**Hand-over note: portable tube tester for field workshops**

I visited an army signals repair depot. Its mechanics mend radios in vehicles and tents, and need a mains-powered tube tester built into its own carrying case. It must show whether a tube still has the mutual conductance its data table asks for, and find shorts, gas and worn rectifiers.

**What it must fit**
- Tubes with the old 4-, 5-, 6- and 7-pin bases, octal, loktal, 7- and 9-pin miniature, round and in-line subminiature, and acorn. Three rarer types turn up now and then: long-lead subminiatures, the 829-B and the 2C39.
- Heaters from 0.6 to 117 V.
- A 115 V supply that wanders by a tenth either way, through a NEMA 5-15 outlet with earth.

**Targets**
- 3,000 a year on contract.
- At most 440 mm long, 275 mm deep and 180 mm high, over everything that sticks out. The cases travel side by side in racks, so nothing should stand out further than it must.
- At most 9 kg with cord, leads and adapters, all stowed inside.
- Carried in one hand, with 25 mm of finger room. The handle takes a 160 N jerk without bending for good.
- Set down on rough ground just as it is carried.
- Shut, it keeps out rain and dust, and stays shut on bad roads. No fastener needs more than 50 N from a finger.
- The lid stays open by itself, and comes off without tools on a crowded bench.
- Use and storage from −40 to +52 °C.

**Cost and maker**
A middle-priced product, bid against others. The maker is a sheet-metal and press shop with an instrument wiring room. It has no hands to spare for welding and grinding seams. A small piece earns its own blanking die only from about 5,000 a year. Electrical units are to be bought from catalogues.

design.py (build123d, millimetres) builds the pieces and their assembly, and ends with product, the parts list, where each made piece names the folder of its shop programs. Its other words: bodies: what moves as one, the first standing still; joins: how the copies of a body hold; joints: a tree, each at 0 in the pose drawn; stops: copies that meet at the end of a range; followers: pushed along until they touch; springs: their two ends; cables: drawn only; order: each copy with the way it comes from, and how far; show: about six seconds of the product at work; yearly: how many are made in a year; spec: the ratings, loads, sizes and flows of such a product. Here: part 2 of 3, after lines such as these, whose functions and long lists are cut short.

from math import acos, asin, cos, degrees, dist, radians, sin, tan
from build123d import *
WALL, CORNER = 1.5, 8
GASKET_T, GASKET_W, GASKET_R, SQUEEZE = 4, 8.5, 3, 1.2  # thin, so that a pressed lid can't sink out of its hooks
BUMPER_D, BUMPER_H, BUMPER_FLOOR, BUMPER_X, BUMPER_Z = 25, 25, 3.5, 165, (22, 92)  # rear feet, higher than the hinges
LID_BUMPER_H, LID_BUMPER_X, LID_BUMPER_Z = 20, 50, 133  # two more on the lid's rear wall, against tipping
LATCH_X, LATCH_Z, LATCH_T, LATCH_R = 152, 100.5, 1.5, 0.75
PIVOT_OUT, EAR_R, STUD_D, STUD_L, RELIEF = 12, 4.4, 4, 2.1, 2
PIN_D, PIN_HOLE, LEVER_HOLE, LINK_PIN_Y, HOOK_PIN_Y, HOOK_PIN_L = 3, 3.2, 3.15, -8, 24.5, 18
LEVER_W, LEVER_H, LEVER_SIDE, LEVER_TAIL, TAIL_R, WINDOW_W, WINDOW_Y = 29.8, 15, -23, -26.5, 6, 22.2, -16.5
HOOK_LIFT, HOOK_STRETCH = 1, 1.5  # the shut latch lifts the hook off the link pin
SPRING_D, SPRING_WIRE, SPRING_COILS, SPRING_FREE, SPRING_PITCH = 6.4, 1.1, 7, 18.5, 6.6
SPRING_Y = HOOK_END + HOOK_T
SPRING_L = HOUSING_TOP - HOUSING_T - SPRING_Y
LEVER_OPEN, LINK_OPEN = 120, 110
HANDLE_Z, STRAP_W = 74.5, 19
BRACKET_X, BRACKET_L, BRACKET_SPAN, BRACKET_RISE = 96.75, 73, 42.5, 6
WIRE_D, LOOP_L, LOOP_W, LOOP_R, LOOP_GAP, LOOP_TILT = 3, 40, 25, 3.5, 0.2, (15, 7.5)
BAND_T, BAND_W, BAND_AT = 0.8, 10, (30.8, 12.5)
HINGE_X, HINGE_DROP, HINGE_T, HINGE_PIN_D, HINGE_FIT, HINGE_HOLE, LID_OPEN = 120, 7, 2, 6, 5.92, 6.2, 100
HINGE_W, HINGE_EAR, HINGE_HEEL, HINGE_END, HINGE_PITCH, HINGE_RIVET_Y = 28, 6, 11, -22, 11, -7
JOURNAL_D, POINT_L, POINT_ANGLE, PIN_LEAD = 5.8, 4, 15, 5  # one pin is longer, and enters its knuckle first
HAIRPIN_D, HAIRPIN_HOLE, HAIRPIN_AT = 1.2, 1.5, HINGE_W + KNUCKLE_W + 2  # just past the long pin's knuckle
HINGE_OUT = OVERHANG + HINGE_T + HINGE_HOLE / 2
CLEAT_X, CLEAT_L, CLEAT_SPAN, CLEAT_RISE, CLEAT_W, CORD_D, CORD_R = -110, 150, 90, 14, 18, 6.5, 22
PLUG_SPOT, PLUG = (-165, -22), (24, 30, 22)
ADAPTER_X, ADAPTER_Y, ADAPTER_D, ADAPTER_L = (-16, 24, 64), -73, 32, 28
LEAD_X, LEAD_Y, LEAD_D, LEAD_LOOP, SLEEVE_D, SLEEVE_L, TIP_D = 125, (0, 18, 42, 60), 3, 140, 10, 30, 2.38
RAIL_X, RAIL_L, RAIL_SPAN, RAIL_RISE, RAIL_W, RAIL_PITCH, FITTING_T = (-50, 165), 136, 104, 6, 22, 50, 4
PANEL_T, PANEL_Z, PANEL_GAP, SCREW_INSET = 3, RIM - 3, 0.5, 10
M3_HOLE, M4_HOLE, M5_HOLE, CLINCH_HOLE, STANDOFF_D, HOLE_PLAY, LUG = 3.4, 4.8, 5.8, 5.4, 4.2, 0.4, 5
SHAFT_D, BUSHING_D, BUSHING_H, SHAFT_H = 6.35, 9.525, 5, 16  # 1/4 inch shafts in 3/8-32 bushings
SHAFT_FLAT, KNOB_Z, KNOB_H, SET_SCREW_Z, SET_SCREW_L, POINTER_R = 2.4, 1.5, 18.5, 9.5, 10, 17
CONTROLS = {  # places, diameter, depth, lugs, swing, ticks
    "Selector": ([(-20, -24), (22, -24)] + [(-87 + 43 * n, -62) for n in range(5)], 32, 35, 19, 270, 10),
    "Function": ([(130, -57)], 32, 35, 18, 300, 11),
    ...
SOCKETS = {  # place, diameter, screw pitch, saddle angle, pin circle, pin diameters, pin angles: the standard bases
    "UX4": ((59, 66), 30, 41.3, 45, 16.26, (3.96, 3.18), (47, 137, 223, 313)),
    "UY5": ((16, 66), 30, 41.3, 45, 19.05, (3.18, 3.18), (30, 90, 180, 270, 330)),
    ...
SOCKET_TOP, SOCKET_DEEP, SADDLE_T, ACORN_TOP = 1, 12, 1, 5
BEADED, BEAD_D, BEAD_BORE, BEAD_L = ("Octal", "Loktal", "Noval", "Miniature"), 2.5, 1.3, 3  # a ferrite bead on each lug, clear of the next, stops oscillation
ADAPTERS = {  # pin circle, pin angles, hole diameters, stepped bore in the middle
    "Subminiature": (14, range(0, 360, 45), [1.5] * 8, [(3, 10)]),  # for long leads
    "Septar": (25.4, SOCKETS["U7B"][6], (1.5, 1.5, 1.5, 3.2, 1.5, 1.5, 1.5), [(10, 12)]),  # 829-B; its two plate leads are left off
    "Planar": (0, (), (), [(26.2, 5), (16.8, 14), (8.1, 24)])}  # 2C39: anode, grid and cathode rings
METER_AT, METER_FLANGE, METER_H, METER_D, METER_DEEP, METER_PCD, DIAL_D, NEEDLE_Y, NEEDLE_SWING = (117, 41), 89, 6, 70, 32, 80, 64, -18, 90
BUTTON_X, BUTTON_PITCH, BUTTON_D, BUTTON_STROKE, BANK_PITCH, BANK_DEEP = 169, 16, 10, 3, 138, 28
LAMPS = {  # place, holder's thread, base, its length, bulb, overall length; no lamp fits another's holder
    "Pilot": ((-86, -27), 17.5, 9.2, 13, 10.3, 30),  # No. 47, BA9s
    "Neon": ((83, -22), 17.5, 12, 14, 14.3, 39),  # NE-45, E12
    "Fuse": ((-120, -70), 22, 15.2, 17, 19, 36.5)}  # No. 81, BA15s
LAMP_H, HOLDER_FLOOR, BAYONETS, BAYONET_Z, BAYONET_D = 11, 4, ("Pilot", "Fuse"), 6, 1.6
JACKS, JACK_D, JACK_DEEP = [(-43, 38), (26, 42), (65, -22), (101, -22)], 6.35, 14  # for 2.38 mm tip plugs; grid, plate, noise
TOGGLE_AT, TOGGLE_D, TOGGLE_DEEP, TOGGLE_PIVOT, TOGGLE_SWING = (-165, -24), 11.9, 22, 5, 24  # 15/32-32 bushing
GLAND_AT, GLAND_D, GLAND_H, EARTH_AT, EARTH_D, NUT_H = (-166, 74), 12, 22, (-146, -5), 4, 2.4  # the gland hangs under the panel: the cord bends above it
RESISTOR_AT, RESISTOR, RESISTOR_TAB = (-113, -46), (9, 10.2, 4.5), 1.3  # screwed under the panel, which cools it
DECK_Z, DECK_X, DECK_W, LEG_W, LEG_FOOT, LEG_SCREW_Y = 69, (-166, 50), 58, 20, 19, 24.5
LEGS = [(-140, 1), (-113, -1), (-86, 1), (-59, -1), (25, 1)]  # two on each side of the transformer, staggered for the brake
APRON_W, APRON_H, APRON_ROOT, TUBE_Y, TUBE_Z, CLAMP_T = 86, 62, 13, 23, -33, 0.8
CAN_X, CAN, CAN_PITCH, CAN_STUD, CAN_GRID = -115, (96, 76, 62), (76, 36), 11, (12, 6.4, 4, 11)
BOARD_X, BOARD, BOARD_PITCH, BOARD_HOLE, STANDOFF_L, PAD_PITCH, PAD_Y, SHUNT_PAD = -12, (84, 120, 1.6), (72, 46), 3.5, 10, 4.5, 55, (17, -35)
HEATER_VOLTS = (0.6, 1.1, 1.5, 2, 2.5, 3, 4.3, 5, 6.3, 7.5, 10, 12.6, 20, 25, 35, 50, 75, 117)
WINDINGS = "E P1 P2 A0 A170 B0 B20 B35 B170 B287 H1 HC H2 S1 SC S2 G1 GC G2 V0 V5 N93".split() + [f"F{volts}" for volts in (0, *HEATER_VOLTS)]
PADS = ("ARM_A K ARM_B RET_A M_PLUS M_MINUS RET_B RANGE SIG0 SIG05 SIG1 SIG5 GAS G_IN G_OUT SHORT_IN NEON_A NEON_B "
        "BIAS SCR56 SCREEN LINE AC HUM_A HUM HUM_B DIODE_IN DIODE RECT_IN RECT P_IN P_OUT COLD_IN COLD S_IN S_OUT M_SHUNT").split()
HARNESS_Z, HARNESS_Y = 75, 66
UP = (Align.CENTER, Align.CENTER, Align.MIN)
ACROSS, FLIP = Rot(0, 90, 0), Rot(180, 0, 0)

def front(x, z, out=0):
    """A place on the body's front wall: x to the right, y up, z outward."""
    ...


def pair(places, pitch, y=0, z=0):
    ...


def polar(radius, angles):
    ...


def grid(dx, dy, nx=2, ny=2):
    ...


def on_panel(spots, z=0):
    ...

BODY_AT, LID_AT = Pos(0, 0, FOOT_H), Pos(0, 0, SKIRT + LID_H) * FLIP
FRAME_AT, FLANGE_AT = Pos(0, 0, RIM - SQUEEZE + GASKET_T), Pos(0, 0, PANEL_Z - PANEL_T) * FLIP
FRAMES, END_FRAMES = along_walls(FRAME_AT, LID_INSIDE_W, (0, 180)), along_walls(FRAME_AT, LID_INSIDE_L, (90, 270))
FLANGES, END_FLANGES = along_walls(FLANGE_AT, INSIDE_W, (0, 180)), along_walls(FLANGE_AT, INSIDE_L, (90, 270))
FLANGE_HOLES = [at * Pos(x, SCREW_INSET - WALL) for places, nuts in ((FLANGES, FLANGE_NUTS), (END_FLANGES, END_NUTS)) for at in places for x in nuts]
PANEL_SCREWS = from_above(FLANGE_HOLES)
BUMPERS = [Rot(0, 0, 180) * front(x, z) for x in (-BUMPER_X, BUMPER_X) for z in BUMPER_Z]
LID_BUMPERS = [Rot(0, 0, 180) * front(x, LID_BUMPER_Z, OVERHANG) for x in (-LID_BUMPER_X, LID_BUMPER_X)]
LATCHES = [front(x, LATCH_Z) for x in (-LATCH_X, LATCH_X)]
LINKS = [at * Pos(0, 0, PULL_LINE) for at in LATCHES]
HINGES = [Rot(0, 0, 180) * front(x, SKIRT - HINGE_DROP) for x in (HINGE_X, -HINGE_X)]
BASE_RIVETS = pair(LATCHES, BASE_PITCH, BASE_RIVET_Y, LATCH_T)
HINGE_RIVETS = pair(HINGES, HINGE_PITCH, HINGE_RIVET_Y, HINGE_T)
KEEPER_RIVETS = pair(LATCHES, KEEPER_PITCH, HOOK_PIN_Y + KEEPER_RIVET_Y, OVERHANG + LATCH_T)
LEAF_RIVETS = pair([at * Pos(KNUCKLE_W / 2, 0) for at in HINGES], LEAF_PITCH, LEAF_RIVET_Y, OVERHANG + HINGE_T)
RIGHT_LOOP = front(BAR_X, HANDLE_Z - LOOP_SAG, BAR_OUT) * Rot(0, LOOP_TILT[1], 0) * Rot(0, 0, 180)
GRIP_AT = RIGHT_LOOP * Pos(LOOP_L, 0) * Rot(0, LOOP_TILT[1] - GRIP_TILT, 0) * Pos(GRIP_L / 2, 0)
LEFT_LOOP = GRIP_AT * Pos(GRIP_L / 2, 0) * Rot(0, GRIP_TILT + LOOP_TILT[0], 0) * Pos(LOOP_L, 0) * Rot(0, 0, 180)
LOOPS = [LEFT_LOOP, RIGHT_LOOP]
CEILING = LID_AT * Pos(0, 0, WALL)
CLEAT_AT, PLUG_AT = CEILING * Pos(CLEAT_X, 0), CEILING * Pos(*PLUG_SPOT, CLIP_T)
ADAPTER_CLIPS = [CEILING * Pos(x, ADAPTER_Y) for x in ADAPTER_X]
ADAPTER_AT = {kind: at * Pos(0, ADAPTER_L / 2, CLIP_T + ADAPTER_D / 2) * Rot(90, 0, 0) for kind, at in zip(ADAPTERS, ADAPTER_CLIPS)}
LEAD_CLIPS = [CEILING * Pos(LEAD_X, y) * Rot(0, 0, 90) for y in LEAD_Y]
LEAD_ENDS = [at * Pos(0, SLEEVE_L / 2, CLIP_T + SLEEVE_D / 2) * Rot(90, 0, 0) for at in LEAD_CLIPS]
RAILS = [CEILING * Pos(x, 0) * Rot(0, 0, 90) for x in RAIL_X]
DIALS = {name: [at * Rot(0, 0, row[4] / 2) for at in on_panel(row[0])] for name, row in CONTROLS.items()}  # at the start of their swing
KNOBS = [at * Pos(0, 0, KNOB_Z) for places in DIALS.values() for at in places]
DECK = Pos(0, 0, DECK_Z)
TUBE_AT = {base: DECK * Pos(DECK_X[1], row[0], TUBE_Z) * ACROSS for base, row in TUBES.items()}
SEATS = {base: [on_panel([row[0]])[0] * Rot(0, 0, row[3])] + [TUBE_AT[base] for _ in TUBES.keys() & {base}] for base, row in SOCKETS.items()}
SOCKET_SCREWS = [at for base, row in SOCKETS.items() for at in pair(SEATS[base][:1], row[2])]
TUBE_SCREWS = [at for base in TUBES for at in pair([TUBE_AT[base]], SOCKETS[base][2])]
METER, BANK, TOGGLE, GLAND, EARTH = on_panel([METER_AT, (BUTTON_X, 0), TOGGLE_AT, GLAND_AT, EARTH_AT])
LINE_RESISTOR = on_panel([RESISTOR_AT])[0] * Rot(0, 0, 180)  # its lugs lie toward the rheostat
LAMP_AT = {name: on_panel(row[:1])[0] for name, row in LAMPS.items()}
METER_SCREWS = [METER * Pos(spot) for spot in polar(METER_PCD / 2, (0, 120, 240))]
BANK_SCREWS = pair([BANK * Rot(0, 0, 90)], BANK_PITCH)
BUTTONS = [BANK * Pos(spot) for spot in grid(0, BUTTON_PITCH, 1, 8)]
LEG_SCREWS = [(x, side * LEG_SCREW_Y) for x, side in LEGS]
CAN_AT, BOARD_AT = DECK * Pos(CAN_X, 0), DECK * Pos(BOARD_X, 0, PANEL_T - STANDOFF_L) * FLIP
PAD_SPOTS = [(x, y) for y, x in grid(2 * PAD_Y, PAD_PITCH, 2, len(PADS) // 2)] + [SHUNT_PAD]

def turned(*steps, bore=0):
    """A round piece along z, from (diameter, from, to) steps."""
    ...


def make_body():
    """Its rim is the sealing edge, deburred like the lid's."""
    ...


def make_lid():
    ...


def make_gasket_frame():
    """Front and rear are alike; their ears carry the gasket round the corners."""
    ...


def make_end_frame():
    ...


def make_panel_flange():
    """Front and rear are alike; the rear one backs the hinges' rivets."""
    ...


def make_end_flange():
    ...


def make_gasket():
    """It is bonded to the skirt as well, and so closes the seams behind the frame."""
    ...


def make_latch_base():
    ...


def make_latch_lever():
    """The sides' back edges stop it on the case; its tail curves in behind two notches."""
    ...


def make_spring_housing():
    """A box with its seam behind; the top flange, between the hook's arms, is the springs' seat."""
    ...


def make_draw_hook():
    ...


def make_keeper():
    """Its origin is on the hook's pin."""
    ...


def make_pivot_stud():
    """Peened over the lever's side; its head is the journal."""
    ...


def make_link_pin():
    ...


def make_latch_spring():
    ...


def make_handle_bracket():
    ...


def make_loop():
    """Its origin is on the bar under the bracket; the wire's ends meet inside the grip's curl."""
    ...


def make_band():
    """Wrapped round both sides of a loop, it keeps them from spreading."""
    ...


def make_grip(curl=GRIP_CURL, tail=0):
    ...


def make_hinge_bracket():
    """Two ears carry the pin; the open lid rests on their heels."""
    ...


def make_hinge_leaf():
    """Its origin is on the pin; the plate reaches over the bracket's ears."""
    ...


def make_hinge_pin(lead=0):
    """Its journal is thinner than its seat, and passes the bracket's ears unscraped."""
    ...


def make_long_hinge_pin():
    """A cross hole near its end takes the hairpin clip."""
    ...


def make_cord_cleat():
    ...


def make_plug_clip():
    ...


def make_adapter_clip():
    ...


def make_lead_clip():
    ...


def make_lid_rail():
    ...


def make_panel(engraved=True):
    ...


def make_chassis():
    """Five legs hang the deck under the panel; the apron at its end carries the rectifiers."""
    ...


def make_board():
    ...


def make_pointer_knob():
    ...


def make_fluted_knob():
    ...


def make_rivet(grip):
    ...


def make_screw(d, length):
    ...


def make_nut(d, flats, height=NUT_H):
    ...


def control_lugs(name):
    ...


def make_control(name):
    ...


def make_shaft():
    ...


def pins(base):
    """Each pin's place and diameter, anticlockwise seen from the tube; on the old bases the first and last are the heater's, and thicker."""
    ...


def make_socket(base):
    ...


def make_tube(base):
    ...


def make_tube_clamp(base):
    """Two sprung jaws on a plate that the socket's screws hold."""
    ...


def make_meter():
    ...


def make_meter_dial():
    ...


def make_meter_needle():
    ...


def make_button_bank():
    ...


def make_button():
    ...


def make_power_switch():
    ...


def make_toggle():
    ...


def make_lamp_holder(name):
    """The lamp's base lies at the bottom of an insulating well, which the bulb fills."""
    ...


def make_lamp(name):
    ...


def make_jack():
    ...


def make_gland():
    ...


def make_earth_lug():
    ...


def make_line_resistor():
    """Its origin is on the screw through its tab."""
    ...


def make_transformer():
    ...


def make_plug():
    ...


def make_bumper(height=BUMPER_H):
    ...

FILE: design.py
def make_hairpin():
    """One leg passes through the hinge pin, the other grips its outside; a finger pulls the bow below."""
    side = (JOURNAL_D + HAIRPIN_D) / 2
    with BuildPart() as hairpin:
        with BuildLine():
            path = FilletPolyline((0, 5), (0, -18), (9, -18), (9, -9), (side, -5), (side, 2.5), (side + 0.8, 3.8), radius=1.5)
        with BuildSketch(Plane(path @ 0, z_dir=path % 0)):
            Circle(HAIRPIN_D / 2)
        sweep()
    return hairpin.part


def make_adapter(kind):
    """An octal plug below, the odd tube's socket above."""
    circle, angles, holes, bore = ADAPTERS[kind]
    with BuildPart() as adapter:
        add(turned((ADAPTER_D, 0, ADAPTER_L), (7.8, -14, 0)))
        for spot, pin in pins("Octal"):
            add(Pos(spot) * turned((pin, -11, 0)))
        for spot, d in zip(polar(circle / 2, angles), holes):
            with Locations((*spot, ADAPTER_L)):
                Hole(d / 2, 12)
        add(turned(*[(d, ADAPTER_L - deep, ADAPTER_L) for d, deep in bore]), mode=Mode.SUBTRACT)
    return adapter.part


def make_lead_plug():
    return turned((SLEEVE_D, 0, SLEEVE_L), (TIP_D, SLEEVE_L, SLEEVE_L + 10))


def make_cap_clip():
    """A crocodile clip in its boot."""
    with BuildPart() as jaws:
        Cylinder(SLEEVE_D / 2, SLEEVE_L, align=UP)
        with Locations((0, 0, SLEEVE_L)), GridLocations(0, 2.5, 1, 2):
            Box(4, 2, 10, align=UP)
    return jaws.part


def make_straightener(base):
    with BuildPart() as block:
        add(turned((19, 0, 9), bore=M3_HOLE) - turned((6, FITTING_T, 9)))
        with Locations([spot for spot, _ in pins(base)]):
            Hole(0.55)
    return block.part


def make_ring_binder():
    with BuildPart() as binder:
        with Locations(pair([Pos(0, 0, FITTING_T)], 70)):
            Torus(7, 1.2, rotation=(0, 90, 0))
        split(bisect_by=Plane.XY.offset(1))
        Box(RAIL_SPAN - 8, RAIL_W - 4, FITTING_T, align=UP)
        with GridLocations(RAIL_PITCH, 0, 2, 1):
            Hole(M3_HOLE / 2)
    return binder.part


CAN_FACE = Pos(CAN[0] / 2, 0, -CAN[2] / 2) * Rot(0, -90, 0)
LUGS = {"meter": (grid(38, 0, 2, 1), METER_DEEP), "toggle": (grid(0, 16, 1, 2), TOGGLE_DEEP), "jack": ([(0, 0)], JACK_DEEP),
        "resistor": ([(11, -2.54), (11, 2.54)], PANEL_T + RESISTOR[2]),
        "bank": ([(x, y + dy) for _, y in grid(0, BUTTON_PITCH, 1, 8) for x, dy in grid(8, 5, 2, 3)], BANK_DEEP)}
LUGS |= {name: (grid(10, 0, 2, 1), row[-1] - LAMP_H + HOLDER_FLOOR) for name, row in LAMPS.items()}
BEADS = [SEATS[base][0] * Pos(*spot, -SOCKET_DEEP) for base in BEADED for spot, _ in pins(base)]
UNDER = Pos(0, 0, -PANEL_T) * FLIP  # a nut behind the panel
SADDLE = Pos(0, 0, -SADDLE_T) * UNDER * Rot(0, 0, 30)
RAIL_TOP = Pos(0, 0, RAIL_RISE + WALL)
FITTINGS = pair([at * RAIL_TOP for at in RAILS], RAIL_PITCH)


def placed(piece, places, shift=Pos()):
    return [at * shift * piece for at in places]


if __name__ == "__main__":
    shaft, button = make_shaft(), make_button()
    clinch_nuts = [at * Pos(0, 0, WALL) for at in FLANGE_HOLES] + [at * UNDER for at in on_panel(LEG_SCREWS, -PANEL_T)]
    small_screws = SOCKET_SCREWS + BANK_SCREWS + [at * Pos(0, 0, CLAMP_T) for at in TUBE_SCREWS] + [BOARD_AT * Pos(*spot, BOARD[2]) for spot in grid(*BOARD_PITCH)]
    small_screws += [at * Pos(0, 0, FITTING_T) for at in FITTINGS] + [LINE_RESISTOR]
    small_nuts = [at * SADDLE for at in SOCKET_SCREWS + BANK_SCREWS + TUBE_SCREWS] + [at * UNDER for at in METER_SCREWS] + [LINE_RESISTOR * Pos(0, 0, -RESISTOR_TAB) * UNDER]
    assembly = Compound(children=[
        BODY_AT * make_body(),  # Body-1
        *placed(make_panel_flange(), FLANGES),  # Panel flange
        *placed(make_end_flange(), END_FLANGES),  # End flange
        *placed(make_bumper(), BUMPERS),  # Bumper
        *placed(make_rivet(BUMPER_FLOOR + WALL), BUMPERS, Pos(0, 0, BUMPER_FLOOR)),  # Bumper rivet
        LID_AT * make_lid(),  # Lid-1
        *placed(make_bumper(LID_BUMPER_H), LID_BUMPERS),  # Lid bumper
        *placed(make_rivet(BUMPER_FLOOR + 2 * WALL), LID_BUMPERS, Pos(0, 0, BUMPER_FLOOR)),  # Lid bumper rivet
        *placed(make_gasket_frame(), FRAMES),  # Gasket frame
        *placed(make_end_frame(), END_FRAMES),  # End frame
        FRAME_AT * Pos(0, 0, -GASKET_T) * make_gasket(),  # Gasket-1
        *placed(make_latch_base(), LATCHES),  # Latch base

        *placed(make_latch_lever(), LATCHES),  # Latch lever
        *placed(make_pivot_stud(), [at * Pos(0, 0, PIVOT_OUT) * Rot(0, a, 0) for at in LATCHES for a in (-90, 90)], Pos(0, 0, LEVER_W / 2 - LATCH_T)),  # Pivot stud
        *placed(make_link_pin(), LINKS, Pos(0, LINK_PIN_Y) * ACROSS),  # Link pin
        *placed(make_spring_housing(), LINKS),  # Spring housing
        *placed(make_draw_hook(), LINKS),  # Draw hook
        *placed(turned((PIN_D, 0, HOOK_PIN_L)), LINKS, Pos(-HOOK_PIN_L / 2, HOOK_PIN_Y) * ACROSS),  # Hook pin
        *placed(make_latch_spring(), pair(LINKS, SPRING_PITCH, SPRING_Y), Rot(-90, 0, 0)),  # Latch spring
        *placed(make_keeper(), LINKS, Pos(0, HOOK_PIN_Y)),  # Keeper
        *placed(make_rivet(LATCH_T + WALL), BASE_RIVETS),  # Short rivet
        *placed(make_rivet(LATCH_T + 2 * WALL), KEEPER_RIVETS),  # Long rivet
        *placed(make_rivet(HINGE_T + 2 * WALL), HINGE_RIVETS + LEAF_RIVETS),  # Hinge rivet
        *placed(make_handle_bracket(), [front(x, HANDLE_Z) for x in (-BRACKET_X, BRACKET_X)]),  # Handle bracket
        *placed(make_loop(), LOOPS),  # Loop
        *placed(make_band(), [at * Pos(x, 0) for at, x in zip(LOOPS, BAND_AT)]),  # Band
        GRIP_AT * make_grip(),  # Grip-1

        *placed(make_hinge_bracket(), HINGES),  # Hinge bracket
        HINGES[0] * Pos(-HINGE_W / 2, 0, HINGE_OUT) * ACROSS * make_hinge_pin(),  # Hinge pin-1
        HINGES[1] * Pos(-HINGE_W / 2, 0, HINGE_OUT) * ACROSS * make_long_hinge_pin(),  # Long hinge pin-1
        HINGES[1] * Pos(HAIRPIN_AT - HINGE_W / 2, 0, HINGE_OUT) * Rot(0, -90, 0) * make_hairpin(),  # Hairpin clip-1
        *placed(make_hinge_leaf(), HINGES, Pos(0, 0, HINGE_OUT)),  # Hinge leaf
        CLEAT_AT * Rot(0, 0, 90) * make_cord_cleat(),  # Cord cleat-1
        CEILING * Pos(PLUG_SPOT) * make_plug_clip(),  # Plug clip-1
        PLUG_AT * make_plug(),  # Mains plug-1
        *placed(make_adapter_clip(), ADAPTER_CLIPS),  # Adapter clip
        ADAPTER_AT["Subminiature"] * make_adapter("Subminiature"),  # Subminiature adapter-1
        ADAPTER_AT["Septar"] * make_adapter("Septar"),  # Septar adapter-1
        ADAPTER_AT["Planar"] * make_adapter("Planar"),  # Planar adapter-1
        *placed(make_lead_clip(), LEAD_CLIPS),  # Lead clip
        *placed(make_lead_plug(), LEAD_ENDS[::2]),  # Lead plug
        *placed(make_cap_clip(), LEAD_ENDS[1::2]),  # Cap clip
        *placed(make_lid_rail(), RAILS),  # Lid rail
        RAILS[0] * RAIL_TOP * make_ring_binder(),  # Ring binder-1
        FITTINGS[2] * make_straightener("Miniature"),  # Miniature straightener-1
        FITTINGS[3] * make_straightener("Noval"),  # Noval straightener-1
        *placed(turned((STANDOFF_D, -0.9, 0), (6.3, 0, 1.5), bore=3), FITTINGS, Pos(0, 0, -WALL) * FLIP),  # Small clinch nut
        Pos(0, 0, PANEL_Z) * make_panel(),  # Panel-1
        DECK * make_chassis(),  # Chassis-1
        *placed(turned((CLINCH_HOLE, -0.9, 0), (7.9, 0, 2), bore=4), clinch_nuts),  # Clinch nut
        *placed(make_screw(4, 8), on_panel(PANEL_SCREWS + LEG_SCREWS)),  # Panel screw
        *placed(make_control("Selector"), DIALS["Selector"]),  # Selector switch
        *placed(shaft, DIALS["Selector"]),  # Selector shaft
        *placed(make_control("Function"), DIALS["Function"]),  # Function switch
        *placed(shaft, DIALS["Function"]),  # Function shaft
        *placed(make_control("Bias"), DIALS["Bias"]),  # Bias potentiometer
        *placed(shaft, DIALS["Bias"]),  # Bias shaft
        *placed(make_control("Shunt"), DIALS["Shunt"]),  # Shunt potentiometer
        *placed(shaft, DIALS["Shunt"]),  # Shunt shaft
        *placed(make_control("Voltage"), DIALS["Voltage"]),  # Voltage switch
        *placed(shaft, DIALS["Voltage"]),  # Voltage shaft
        *placed(make_control("Line"), DIALS["Line"]),  # Line rheostat
        *placed(shaft, DIALS["Line"]),  # Line shaft
        *placed(make_nut(BUSHING_D, 12.7), KNOBS, Pos(0, 0, -KNOB_Z)),  # Bushing nut
        *placed(make_pointer_knob(), KNOBS[:-2]),  # Pointer knob
        *placed(make_fluted_knob(), KNOBS[-2:]),  # Fluted knob
        *placed(turned((4, -SET_SCREW_L, 0)), KNOBS, Pos(0, -SHAFT_FLAT - SET_SCREW_L, SET_SCREW_Z) * Rot(90, 0, 0)),  # Set screw
        *placed(make_socket("UX4"), SEATS["UX4"]),  # UX4 socket
        *placed(make_socket("UY5"), SEATS["UY5"]),  # UY5 socket
        *placed(make_socket("U6A"), SEATS["U6A"]),  # U6A socket
        *placed(make_socket("U7B"), SEATS["U7B"]),  # U7B socket
        *placed(make_socket("Octal"), SEATS["Octal"]),  # Octal socket
        *placed(make_socket("Loktal"), SEATS["Loktal"]),  # Loktal socket
        *placed(make_socket("Noval"), SEATS["Noval"]),  # Noval socket
        *placed(make_socket("Miniature"), SEATS["Miniature"]),  # Miniature socket
        *placed(make_socket("Subminiature"), SEATS["Subminiature"]),  # Subminiature socket
        *placed(make_socket("Inline"), SEATS["Inline"]),  # Inline socket
        *placed(make_socket("Acorn"), SEATS["Acorn"]),  # Acorn socket
        *placed(turned((BEAD_D, -BEAD_L, 0), bore=BEAD_BORE), BEADS),  # Ferrite bead
        *placed(make_screw(3, 10), small_screws),  # Small screw
        *placed(make_nut(3, 5.5, 4), small_nuts),  # Small nut
        METER * make_meter(),  # Meter-1
        METER * make_meter_dial(),  # Meter dial-1
        METER * turned((DIAL_D, METER_H - 1.5, METER_H)),  # Meter glass-1
        METER * Pos(0, NEEDLE_Y) * Rot(0, 0, NEEDLE_SWING / 2) * make_meter_needle(),  # Meter needle-1
        *placed(make_screw(3, 14), METER_SCREWS, Pos(0, 0, METER_H)),  # Meter screw
        BANK * make_button_bank(),  # Button bank-1
        *placed(button, BUTTONS[:2] + BUTTONS[3:]),  # Button
        BUTTONS[2] * button,  # Test button-1
        TOGGLE * make_power_switch(),  # Power switch-1
        TOGGLE * Pos(0, 0, TOGGLE_PIVOT) * Rot(TOGGLE_SWING / 2, 0, 0) * make_toggle(),  # Toggle-1
        TOGGLE * make_nut(TOGGLE_D, 14.3),  # Switch nut-1
        LAMP_AT["Pilot"] * make_lamp_holder("Pilot"),  # Pilot holder-1
        LAMP_AT["Neon"] * make_lamp_holder("Neon"),  # Neon holder-1
        LAMP_AT["Fuse"] * make_lamp_holder("Fuse"),  # Fuse holder-1
        *placed(make_nut(LAMPS["Neon"][1], 20.6), [LAMP_AT["Pilot"], LAMP_AT["Neon"]], UNDER),  # Holder nut
        LAMP_AT["Fuse"] * UNDER * make_nut(LAMPS["Fuse"][1], 25),  # Large holder nut-1
        LAMP_AT["Pilot"] * make_lamp("Pilot"),  # Pilot lamp-1
        LAMP_AT["Neon"] * make_lamp("Neon"),  # Neon lamp-1
        LAMP_AT["Fuse"] * make_lamp("Fuse"),  # Fuse lamp-1
        *placed(make_jack(), on_panel(JACKS)),  # Tip jack
        *placed(make_nut(JACK_D, 9.5), on_panel(JACKS), UNDER),  # Jack nut
        GLAND * UNDER * make_gland(),  # Cord gland-1
        GLAND * make_nut(GLAND_D, 15),  # Gland nut-1
        EARTH * FLIP * turned((EARTH_D, 0, 10)),  # Earth stud-1
        EARTH * UNDER * make_earth_lug(),  # Earth lug-1
        EARTH * UNDER * Pos(0, 0, CLAMP_T) * make_nut(EARTH_D, 7, 5),  # Earth nut-1
        LINE_RESISTOR * make_line_resistor(),  # Line resistor-1
        CAN_AT * make_transformer(),  # Transformer-1
        *placed(make_nut(5, 8, 6.2), [CAN_AT * Pos(*spot, PANEL_T) for spot in grid(*CAN_PITCH)]),  # Transformer nut
        TUBE_AT["UX4"] * make_tube("UX4"),  # Plate rectifier-1
        TUBE_AT["UX4"] * make_tube_clamp("UX4"),  # Large clamp-1
        TUBE_AT["Octal"] * make_tube("Octal"),  # Screen rectifier-1
        TUBE_AT["Octal"] * make_tube_clamp("Octal"),  # Small clamp-1
        *placed(turned((STANDOFF_D, 0, STANDOFF_L), bore=3), [BOARD_AT * Pos(*spot, -STANDOFF_L) for spot in grid(*BOARD_PITCH)]),  # Standoff
        BOARD_AT * make_board(),  # Board-1
    ])


# What each piece is
def copies(name, count, first=1):
    return [f"{name}-{n}" for n in range(first, first + count)]


def made(names, material, finish, **more):
    return {name: {"folder": name.lower().replace(" ", "_"), "material": material, "finish": finish, **more} for name in names.split(", ")}


def bought(what, finishes, material="brass", **more):
    """One unit; finishes names each of its parts. Mass and threads belong to the first."""
    return {name: {"bought": what, "finish": finish, "material": material, **({} if n else more)} for n, (name, finish) in enumerate(finishes.items())}


def thread(d, pitch, z0, z1, male=True):
    return {"male": male, "d": d, "pitch": pitch, "from": [0, 0, z0], "to": [0, 0, z1]}


GREY, BLACK, BROWN, NICKEL, TPI_32 = "#b0b2ad paint", "black plastic", "#7a3f1c plastic", "nickel", 0.794
UNITS = {"Selector": ("switch", "rotary wafer switch, 10 positions, 5 two-sided wafers, picks one of 9 circuits and opens it onward, detented"),
         "Function": ("switch", "rotary wafer switch, 11 positions, 5 two-sided wafers with 9 poles, strapped, detented"),
         "Bias": ("potentiometer", "wirewound potentiometer 3 kohm 4 W, tapered to 7.5% at 22% of its swing"),
         "Shunt": ("potentiometer", "two-gang wirewound potentiometer 2 x 150 ohm 2 W"),
         "Voltage": ("switch", "rotary tap switch, 18 positions, 2 poles, detented"), "Line": ("rheostat", "rheostat 100 ohm 25 W")}
pieces = made("Body, Lid", "aluminium 6061-T4", GREY)  # drawn in the O temper, then solution-treated and aged to T4
pieces |= made("Panel flange, End flange, Gasket frame, End frame, Handle bracket, Cord cleat, Lid rail, Panel", "aluminium 5052-H32", GREY)
pieces |= made("Plug clip, Adapter clip, Lead clip", "aluminium 5052-H32", GREY, flexible=True) | made("Chassis", "structural steel S355", "zinc steel")
pieces |= made("Gasket", "foam", "black rubber")  # closed-cell neoprene sponge, 80 kPa at a quarter's squeeze
pieces |= made("Latch base, Latch lever, Draw hook, Keeper", "steel DC01", GREY) | made("Spring housing, Hinge bracket, Hinge leaf", "structural steel S355", GREY)
pieces |= made("Pivot stud, Link pin", "cold-heading steel C10C", GREY, set=True) | made("Hinge pin, Long hinge pin", "bolt steel 23MnB4", "zinc steel")
pieces |= made("Loop, Band", "stainless steel 304", "stainless steel") | made("Grip", "stainless steel 304", "stainless steel", set=True)
pieces |= made("Latch spring", "spring steel", "steel") | made("Pointer knob, Fluted knob", "bakelite", BLACK) | made("Board", "FR4", "green")
pieces |= {name: {"bought": size, "finish": GREY} for name, size in {  # rivets are set wet with sealant
    "Hook pin": "ISO2338 3x18", "Short rivet": "RIVET 3.5x3", "Long rivet": "RIVET 3.5x4.5", "Hinge rivet": "RIVET 3.5x5", "Bumper rivet": "RIVET 3.5x5",
    "Lid bumper rivet": "RIVET 3.5x6.5"}.items()}
pieces |= {name: {"bought": size} for name, size in {  # screws without a lock nut go in with thread lock
    "Small clinch nut": "CLINCH M3", "Clinch nut": "CLINCH M4", "Panel screw": "ISO7045 M4x8", "Set screw": "ISO4026 M4x10", "Small screw": "ISO7045 M3x10",
    "Small nut": "ISO10511 M3", "Meter screw": "ISO7045 M3x14", "Cord gland": "GLAND M12", "Earth stud": "STUD M4x10", "Earth nut": "ISO10511 M4",
    "Transformer nut": "ISO7040 M5", "Standoff": "STANDOFF M3x10"}.items()}
for name, (kind, what) in UNITS.items():
    pieces |= bought(what, {f"{name} {kind}": BROWN if kind == "switch" else NICKEL, f"{name} shaft": NICKEL}, grams=55, threads=[thread(BUSHING_D, TPI_32, -PANEL_T, BUSHING_H)])
for base, row in SOCKETS.items():
    pieces |= bought(f"{base.replace('U7B', 'combination 7-pin')} tube socket with saddle", {f"{base} socket": BROWN}, "bakelite", grams=row[1] // 2)
for name, what, d, pitch in (("Bushing nut", "3/8-32", BUSHING_D, TPI_32), ("Switch nut", "15/32-32", TOGGLE_D, TPI_32), ("Holder nut", "11/16-27", LAMPS["Neon"][1], 0.94),
                             ("Large holder nut", "M22 x 1", LAMPS["Fuse"][1], 1), ("Jack nut", "1/4-32", JACK_D, TPI_32), ("Gland nut", "M12 x 1.5", GLAND_D, 1.5)):
    pieces |= bought(f"panel nut {what}", {name: NICKEL}, threads=[thread(d, pitch, 0, NUT_H, False)])
for name, base, what, finish, pitch in (("Pilot", "BA9s", "No. 47, 6.3 V 1 W", "clear red", 0.94), ("Neon", "E12", "NE-45, neon 105 V 0.25 W", "clear", 0.94),
                                        ("Fuse", "BA15s", "No. 81, fuse 6.5 V 1 A", "clear", 1)):
    _, d, base_d, base_l, _, length = LAMPS[name]
    screw = [] if name in BAYONETS else [(base_d, 2.54, LAMP_H - length, LAMP_H - length + base_l)]
    pieces |= bought(f"{base} lamp, {what}", {f"{name} lamp": finish}, "glass", grams=4, threads=[thread(*row) for row in screw])
    pieces |= bought(f"recessed {base} panel lamp holder", {f"{name} holder": BLACK}, "bakelite", threads=[thread(d, pitch, -10, 0)] + [thread(*row, False) for row in screw])
pieces |= bought("moving-coil panel meter 200 uA 2380 ohm, 3.5 inch", {"Meter": BLACK, "Meter dial": "white paint", "Meter glass": "clear", "Meter needle": "black paint"}, "bakelite", grams=300)
pieces |= bought("push-button switch bank, 8 stations of 2 changeover poles, spring return", {"Button bank": NICKEL, "Button": BLACK, "Test button": "#a01818 plastic"}, "bakelite", grams=180)
pieces |= bought("toggle switch 250 V 3 A", {"Power switch": BLACK, "Toggle": NICKEL}, grams=25, threads=[thread(TOGGLE_D, TPI_32, -PANEL_T, 7)])
pieces |= bought("insulated tip jack 2.38 mm", {"Tip jack": BLACK}, "bakelite", threads=[thread(JACK_D, TPI_32, -10, 0)])
pieces |= bought("canned mains transformer 45 VA with thermal fuse, 93 V to 6.3 V and 17 more heater taps, 3 x 5 V, 93 V, 170 V, 287 V tapped, 330 V", {"Transformer": "black paint"}, "steel",
                 grams=2700, threads=[{"male": True, "d": 5, "pitch": 0.8, "from": [*spot, 0], "to": [*spot, CAN_STUD]} for spot in grid(*CAN_PITCH)])
pieces |= bought("rectifier tube type 83", {"Plate rectifier": "clear"}, "glass", grams=80) | bought("rectifier tube type 5Y3", {"Screen rectifier": "clear"}, "glass", grams=35)
pieces |= bought("sprung tube base clip, medium 4-pin", {"Large clamp": "stainless steel"}, "stainless steel") | bought("sprung tube base clip, intermediate octal", {"Small clamp": "stainless steel"}, "stainless steel")
pieces |= bought("mains plug NEMA 5-15 on a three-core cord", {"Mains plug": "black rubber"}, "rubber") | bought("ring terminal M4", {"Earth lug": "tin"})
pieces |= bought("rubber bumper 25 x 20 with a steel washer moulded in", {"Lid bumper": "black rubber"}, "rubber")
pieces |= bought("hairpin clip of 1.2 mm wire for a 6 mm pin", {"Hairpin clip": "stainless steel"}, "stainless steel")
pieces |= bought("power resistor 10 ohm 50 W, TO-220 with insulated tab", {"Line resistor": BLACK}, "bakelite", grams=2)
pieces |= bought("rubber bumper 25 x 25 with a steel washer moulded in", {"Bumper": "black rubber"}, "rubber") | bought("ferrite bead 2.5 x 1.3 x 3", {"Ferrite bead": "dark grey plastic"}, "ferrite", grams=0.05)
pieces |= bought("sleeved tip plug 2.38 mm on a 381 mm test lead", {"Lead plug": "black rubber"}, "rubber") | bought("crocodile clip with boot, for top caps", {"Cap clip": "black rubber"}, "rubber")
for kind in ADAPTERS:
    pieces |= bought(f"test socket adapter, octal to {kind.lower()}", {f"{kind} adapter": BLACK}, "bakelite", grams=30)

pieces |= bought("two-ring binder mechanism", {"Ring binder": NICKEL}, "steel", grams=25)
pieces |= bought("7-pin straightener", {"Miniature straightener": "steel"}, "steel") | bought("9-pin straightener", {"Noval straightener": "steel"}, "steel")


# How it holds and moves
def point(at, x=0, y=0, z=0):
    return list((at * Pos(x, y, z)).position)


def heading(at, x=0, y=0, z=0):
    return list((at * Pos(x, y, z)).position - at.position)


def joint(name, kind, on, at, axis, **more):
    return {"name": name, "type": kind, "on": on, "moves": name, "at": at, "axis": axis, **more}


X, Y, Z, NX, NY, NZ = [1, 0, 0], [0, 1, 0], [0, 0, 1], [-1, 0, 0], [0, -1, 0], [0, 0, -1]
FLANGE_NAMES, FRAME_NAMES = copies("Panel flange", 2) + copies("End flange", 2), copies("Gasket frame", 2) + copies("End frame", 2)
FLANGE_CLINCHES = [copies("Clinch nut", count, first) for count, first in ((4, 1), (4, 5), (2, 9), (2, 11))]
LEG_CLINCHES, HINGE_PINS = copies("Clinch nut", len(LEGS), len(PANEL_SCREWS) + 1), ["Hinge pin-1", "Long hinge pin-1"]
STOWED = dict(zip(["Plug clip-1", *copies("Adapter clip", 3), *copies("Lead clip", 4)],
                  ["Mains plug-1", *[f"{kind} adapter-1" for kind in ADAPTERS], "Lead plug-1", "Cap clip-1", "Lead plug-2", "Cap clip-2"]))
LID_WELDED = [*FRAME_NAMES, "Cord cleat-1", *STOWED, *copies("Lid rail", 2)]
BEAD_NAMES = copies("Ferrite bead", len(BEADS))
LID_FITTINGS = ["Ring binder-1", "Miniature straightener-1", "Noval straightener-1"]
BUTTON_NAMES = [*copies("Button", 2), "Test button-1", *copies("Button", 5, 3)]
METER_PARTS = ["Meter-1", "Meter dial-1", "Meter glass-1", "Meter needle-1"]
KNOB_NAMES = copies("Pointer knob", 10) + copies("Fluted knob", 2)
ROTARIES = [(f"{name} {UNITS[name][0]}-{n}", f"{name} shaft-{n}", CONTROLS[name][4]) for name in CONTROLS for n in range(1, len(DIALS[name]) + 1)]
DIAL_NAMES = ["heater A", "heater B", "grid", "plate", "screen", "cathode", "suppressor", "function", "bias", "shunt", "heater volts", "line adjust"]
LINKS_OPEN = {"link 1": LINK_OPEN, "link 2": LINK_OPEN}
UNLATCHED = {"lever 1": LEVER_OPEN, "lever 2": LEVER_OPEN} | LINKS_OPEN
LID_AXIS = point(HINGES[0], z=HINGE_OUT)

bodies = {"case": [], "left loop": ["Loop-1", "Band-1"], "grip": ["Grip-1"], "right loop": ["Loop-2", "Band-2"], "power": ["Toggle-1"], "needle": ["Meter needle-1"],
          "lid": ["Lid-1", "Gasket-1", *STOWED.values(), *LID_WELDED, *LID_FITTINGS, *copies("Small clinch nut", 4), *copies("Small screw", 4, 33),
                  *copies("Keeper", 2), *copies("Long rivet", 4), *copies("Hinge leaf", 2), *copies("Hinge rivet", 4, 5),
                  *copies("Lid bumper", 2), *copies("Lid bumper rivet", 2)]}
joins = [[name, "Body-1", "weld"] for name in FLANGE_NAMES + copies("Handle bracket", 2)] + [[name, "Lid-1", "weld"] for name in LID_WELDED]  # spot welds
joins += [[name, flange, "press"] for flange, nuts in zip(FLANGE_NAMES, FLANGE_CLINCHES) for name in nuts] + [[name, "Chassis-1", "press"] for name in LEG_CLINCHES + copies("Standoff", 4)]
joins += [[name, f"Lid rail-{n // 2 + 1}", "press"] for n, name in enumerate(copies("Small clinch nut", 4))]
joins += [["Gasket-1", name, "glue"] for name in [*FRAME_NAMES, "Lid-1"]] + [[name, held, "clamp"] for name, held in STOWED.items()]
joins += [["Earth stud-1", "Panel-1", "press"], ["Hairpin clip-1", "Long hinge pin-1", "clamp"], ["Large clamp-1", "Plate rectifier-1", "clamp"], ["Small clamp-1", "Screen rectifier-1", "clamp"]]
joins += [[name, f"{base} socket-1", "glue"] for name, base in zip(BEAD_NAMES, [base for base in BEADED for _ in pins(base)])]  # a drop of varnish
joins += [[name, "Meter-1", "glue"] for name in ("Meter glass-1", "Meter dial-1")]
joints = [joint("lid", "hinge", "case", LID_AXIS, NX, range=[0, LID_OPEN], after=UNLATCHED, holds_by="hand"),  # open and without the hairpin clip, it also slides off its pins
          joint("right loop", "hinge", "case", point(RIGHT_LOOP), Z, slack=True),  # both loops also slide in their brackets
          joint("grip", "hinge", "right loop", point(RIGHT_LOOP, LOOP_L), Z, slack=True),
          joint("left loop", "hinge", "grip", point(LEFT_LOOP, LOOP_L), Z, slack=True),
          joint("power", "hinge", "case", point(TOGGLE, z=TOGGLE_PIVOT), NX, range=[0, TOGGLE_SWING], holds_by=["Power switch-1", "Toggle-1"]),
          joint("needle", "hinge", "case", point(METER, y=NEEDLE_Y), NZ, range=[0, NEEDLE_SWING], holds_by="load")]

stops, springs, followers = [], [], []
for n, (latch, link) in enumerate(zip(LATCHES, LINKS), 1):
    studs = [f"Link pin-{n}", *copies("Pivot stud", 2, 2 * n - 1)]
    bodies |= {f"lever {n}": [f"Latch lever-{n}", *studs], f"link {n}": [f"Spring housing-{n}"], f"hook {n}": [f"Draw hook-{n}", f"Hook pin-{n}"]}
    joins += [[f"Band-{n}", f"Loop-{n}", "crimp"], [HINGE_PINS[n - 1], f"Hinge bracket-{n}", "press"], [f"Hook pin-{n}", f"Draw hook-{n}", "press"]]
    joins += [[stud, f"Latch lever-{n}", "stake"] for stud in studs]
    joints += [joint(f"lever {n}", "hinge", "case", point(latch, z=PIVOT_OUT), NX, range=[0, LEVER_OPEN], holds_by="hand"),  # shut, the pull past centre holds it
               joint(f"link {n}", "hinge", f"lever {n}", point(link, y=LINK_PIN_Y), X, range=[0, LINK_OPEN]),
               joint(f"hook {n}", "slide", f"link {n}", point(link, y=HOOK_PIN_Y), Z, range=[-HOOK_LIFT, HOOK_STRETCH])]  # dead centre ends the stretch
    followers += [{"joint": f"hook {n}", "between": [f"Hook pin-{n}", f"Keeper-{n}"], "toward": -1},
                  {"joint": f"link {n}", "between": [f"Draw hook-{n}", "Lid-1", f"Keeper-{n}"], "toward": -1}]  # a finger lays it in, the keeper's curl keeps it
    stops += [{"joint": f"lever {n}", "at": 0, "between": [f"Latch lever-{n}", "Body-1"]},
              {"joint": f"hook {n}", "at": -HOOK_LIFT, "between": [f"Draw hook-{n}", f"Link pin-{n}"]},
              {"joint": "lid", "at": LID_OPEN, "between": [f"Hinge leaf-{n}", f"Hinge bracket-{n}"]}]
    springs += [{"copy": name, "from": [f"hook {n}", point(at)], "to": [f"link {n}", point(at, y=SPRING_L)]}
                for name, at in zip(copies("Latch spring", 2, 2 * n - 1), pair([link], SPRING_PITCH, SPRING_Y))]
for name, at, (unit, spindle, swing), knob, screw in zip(DIAL_NAMES, KNOBS, ROTARIES, KNOB_NAMES, copies("Set screw", 12)):
    bodies[name] = [spindle, knob, screw]
    joints.append(joint(name, "hinge", "case", point(at), NZ, range=[0, swing], holds_by=[unit, spindle]))
for n, (name, at) in enumerate(zip(BUTTON_NAMES, BUTTONS), 1):
    bodies[f"button {n}"] = [name]
    joints.append(joint(f"button {n}", "slide", "case", point(at), NZ, range=[0, BUTTON_STROKE], holds_by=["Button bank-1", name]))  # the bank's spring returns it


# The cord and the harness
def cable(d, colour, path):
    """A cable through (body, point) stations; at each it follows the longer of its two runs."""
    spots = [Vector(p) for _, p in path]
    ways = [max(p - a, b - p, key=lambda run: run.length).normalized() for a, p, b in zip(spots[:1] + spots, spots, spots[1:] + spots[-1:])]
    return {"d": d, "finish": f"{colour} rubber", "through": [[body, list(p), list(way)] for (body, _), p, way in zip(path, spots, ways)]}


def laid(d, r, colour, path):
    """A thick cable that rounds each corner of its (body, point) path on radius r."""
    spots = [Vector(p) for _, p in path]
    ways = [(b - a).normalized() for a, b in zip(spots, spots[1:])]
    stations = [(path[0][0], spots[0], ways[0])]
    for (body, _), p, u, v in zip(path[1:], spots[1:], ways, ways[1:]):
        half = radians(u.get_angle(v) / 2)
        middle = p + (v - u).normalized() * (r / cos(half) - r)
        stations += [(body, p - u * r * tan(half), u), (body, middle, (u + v).normalized()), (body, p + v * r * tan(half), v)]
    stations.append((path[-1][0], spots[-1], ways[-1]))
    return {"d": d, "finish": f"{colour} rubber", "through": [[body, list(p), list(way)] for body, p, way in stations]}


def terminals(name, at, spots, depth, labels=range(99)):
    """Each lug's tip; wires leave it along -z."""
    return {f"{name}.{label}": at * Pos(*spot, -depth - LUG) for label, spot in zip(labels, spots)}


def lead(end, to_harness):
    """From a lug out to the harness, which lies between the controls and the deck."""
    x, y, z = point(end, z=-3)
    side = HARNESS_Y if y > 0 else -HARNESS_Y
    if z > DECK_Z:
        return [point(end), (x, y, z)] + [(x, y, HARNESS_Z)] * (z > HARNESS_Z + 2)
    return [point(end), (x, y, z)] + [(x, side, z), (x, side, HARNESS_Z)] * to_harness


def detour(a, b):
    """Stations that take a run round the chassis's legs and the transformer's studs."""
    posts = [(x, side * (DECK_W / 2 + 1.5 * PANEL_T), LEG_W / 2 + 1.5, 3) for x, side in LEGS] + [(CAN_X + x, y, 6, 6) for x, y in grid(*CAN_PITCH)]
    for x, y, dx, dy in posts * (a[2] > DECK_Z):
        crosses = lambda p, q: any(abs(p[0] + (q[0] - p[0]) * n / 200 - x) < dx and abs(p[1] + (q[1] - p[1]) * n / 200 - y) < dy for n in range(200))
        if crosses(a, b):
            corners = [(x + u, y + v, HARNESS_Z) for u, v in grid(2 * dx + 3, 2 * dy + 3)]
            by = min((c for c in corners if c != a and not crosses(a, c)), key=lambda c: dist(a, c) + 2 * dist(c, b))
            return detour(a, by) + [by] + detour(by, b)
    return []


def wire(a, b, colour):
    out, home = (lead(ends[end], max(ends[a].position.Z, ends[b].position.Z) > DECK_Z - STANDOFF_L) for end in (a, b))
    d = {"black": 3, "white": 3, "green": 2}.get(colour, 1.6)  # live and neutral run in sleeving
    return cable(d, colour, [("case", p) for p in out + detour(out[-1], home[-1]) + home[::-1]])


# Function switch, shorts 1 to 5: one element on the neon, the others on the heater. Ranges A to F: cathode, suppressor and heater on K;
# the grid on 5 V (A to C), 1 V (D) or 0.5 V (E, F); as the bridge's arms the shunt control's two gangs (A) or the board's (B to F);
# across the bridge the fixed shunt (C, F). N93 is wound on from F0 against the heater taps, so a heater's volts never cancel the neon's.
FUNCTION_LUGS = "grid plate screen cathode suppressor heater K neon 5V 1V 05V bridge_A bridge_B gang_A gang_B arm_A arm_B fixed".split()
ends = terminals("T", CAN_AT * CAN_FACE, grid(*CAN_GRID), 0, WINDINGS) | terminals("board", BOARD_AT * FLIP, [(x, -y) for x, y in PAD_SPOTS], BOARD[2] - LUG, PADS)
ends |= terminals("meter", METER, *LUGS["meter"]) | terminals("power", TOGGLE, *LUGS["toggle"]) | terminals("resistor", LINE_RESISTOR, *LUGS["resistor"]) | {"cord": GLAND * Pos(0, 0, -PANEL_T - GLAND_H), "earth": EARTH * Pos(11, 0, -PANEL_T - CLAMP_T)}
ends |= terminals("button", BANK, *LUGS["bank"], [f"{n}{lug}" for n in range(1, 9) for lug in "bacedf"])  # a and d rest on b and e, and are pressed onto c and f
for name, at in LAMP_AT.items():
    ends |= terminals(name.lower(), at, *LUGS[name])
for name, at in zip(("gridjack", "platejack", "noise1", "noise2"), on_panel(JACKS)):
    ends |= terminals(name, at, *LUGS["jack"])
for name, (kind, at) in zip(DIAL_NAMES, [(kind, at) for kind in DIALS for at in DIALS[kind]]):
    ends |= terminals(name.replace(" ", "_"), at, *control_lugs(kind), FUNCTION_LUGS if kind == "Function" else range(99))
for name, base, at in [(base, base, SEATS[base][0]) for base in SOCKETS] + [("83", "UX4", TUBE_AT["UX4"]), ("5Y3", "Octal", TUBE_AT["Octal"])]:
    ends |= terminals(name, at, [spot for spot, _ in pins(base)], SOCKET_DEEP, range(1, 10))

# Buttons: 1 line check, 2 diode or low screen, 3 conductance, 4 plate current, 5 gas, 6 cold cathode, 7 rectifier, 8 meter reverse.
# The plate's feed runs through their resting contacts, so that two buttons never join two supplies. V5 is in phase with B170.
# The second poles of buttons 6 and 7 shunt the meter for a rectifier's larger current.
NETS = {  # each run of lugs is wired in a chain
    "black": "cord power.0, power.1 fuse.0, fuse.1 line_adjust.2, line_adjust.1 resistor.0, resistor.1 T.P1",  # clockwise raises the primary's volts
    "white": "cord T.P2",
    "green": "cord earth T.E",  # E is the can; the panel's screws earth body and chassis through bare lands
    "yellow": "T.H1 83.1, T.H2 83.4, T.G1 5Y3.2, T.G2 5Y3.8, T.F0 pilot.0 heater_A.0 button.1f, T.F0 board.HUM_A, T.F6.3 pilot.1, heater_volts.0 heater_B.0,"
              "heater_volts.19 board.HUM_B, board.HUM function.heater, T.F117 board.AC, T.N93 board.SHORT_IN",  # lug 19 follows the wiper up to 12.6 V
    "red": "T.A170 83.2, T.B170 83.3, T.HC button.3c, T.B170 button.4c, T.B35 board.RECT_IN, board.RECT button.7c, T.B287 board.COLD_IN, board.COLD button.6c,"
           "T.B20 board.DIODE_IN, board.DIODE button.2c, board.P_IN button.3a, button.3b button.4a, button.4b button.7a, button.7b button.6a, button.6b button.2a,"
           "button.2b function.plate, board.P_OUT plate.0 platejack.0",
    "purple": "T.S1 5Y3.4, T.S2 5Y3.6, T.GC board.SCREEN button.2e, board.SCR56 button.2f, button.2d button.3f button.4f, board.S_IN button.3d, button.3e button.4d,"
              "button.4e function.screen, board.S_OUT screen.0",
    "blue": "T.SC T.V0 board.SIG0 bias.0, bias.2 board.BIAS, board.K bias.1 function.K, T.V5 board.SIG5 function.5V, board.SIG1 function.1V, board.SIG05 function.05V,"
            "board.GAS function.grid button.5a, button.5b board.G_IN, board.G_OUT grid.0 gridjack.0, cathode.0 function.cathode, suppressor.0 function.suppressor",
    "orange": "T.A0 board.RET_A function.bridge_A, T.B0 board.RET_B function.bridge_B, function.arm_A board.ARM_A, function.arm_B board.ARM_B,"
              "function.gang_A shunt.2, function.gang_B shunt.5, shunt.1 shunt.4 bias.1, board.RANGE function.fixed, board.M_PLUS button.8b button.8f button.7d button.6d,"
              "board.M_MINUS button.8e button.8c, button.8a button.1b, button.8d button.1e, button.1a meter.0, button.1d meter.1, board.LINE button.1c,"
              "board.M_SHUNT button.6f button.7f, board.NEON_A noise1.0 neon.0, board.NEON_B neon.1 noise2.0 function.neon"}
chains = [(colour, run.split()) for colour, runs in NETS.items() for run in runs.split(",")]
chains += [("yellow", [f"T.F{volts}", f"heater_volts.{n}"]) for n, volts in enumerate(HEATER_VOLTS, 1)]
BUS = "UX4 UY5 U6A U7B Octal Loktal Inline Subminiature Noval Miniature Acorn heater_B".split()
chains += [("brown", [f"{name}.{pin}" for name in BUS if f"{name}.{pin}" in ends]) for pin in range(1, 10)]  # like pins in parallel
# Interlock: pin n enters each selector at lug n and leaves at lug n + 9, unless that selector has taken it to its wiper, lug 0.
INTERLOCK = "heater_B heater_A grid plate screen cathode suppressor".split()
chains += [("brown", [f"{a}.{pin + 9}", f"{b}.{pin}"]) for a, b in zip(INTERLOCK, INTERLOCK[1:]) for pin in range(1, 10)]
cables = [wire(a, b, colour) for colour, run in chains for a, b in zip(run, run[1:])]
coil = [point(CLEAT_AT, x * (CORD_R + CORD_D * (ring - 0.9)), y * (CLEAT_SPAN / 2 + CORD_D * ring), CORD_D * layer)
        for ring, layer in ((1, 0.55), (1, 1.6), (2, 1.6), (2, 0.55)) for x, y in ((-1, -1), (-1, 1), (1, 1), (1, -1))]
bight = [point(ends["cord"]), *[point(GLAND, x, y, 32) for x, y in ((0, 0), (98, 30), (98, -23))]]  # slack for the lid's swing
tail = [point(PLUG_AT, 0, y - PLUG[1] / 2, PLUG[2] / 2) for y in (-CORD_R - 2, 0)]
cables.append(laid(CORD_D, CORD_R, "black", [("case", p) for p in bight] + [("lid", p) for p in coil + tail]))
for a, b, colour in zip(LEAD_ENDS[::2], LEAD_ENDS[1::2], ("black", "red")):  # the grid and plate leads
    cables.append(cable(LEAD_D, colour, [("lid", p) for p in (point(a), point(a, z=-LEAD_LOOP), point(b, z=-LEAD_LOOP), point(b))]))


# Order of assembly
def put(names, way, travel=45):
    return {"put": names.split(", ") if isinstance(names, str) else names, "from": way, "travel": travel}


def group(name, *steps):
    return {"group": name, "steps": list(steps)}
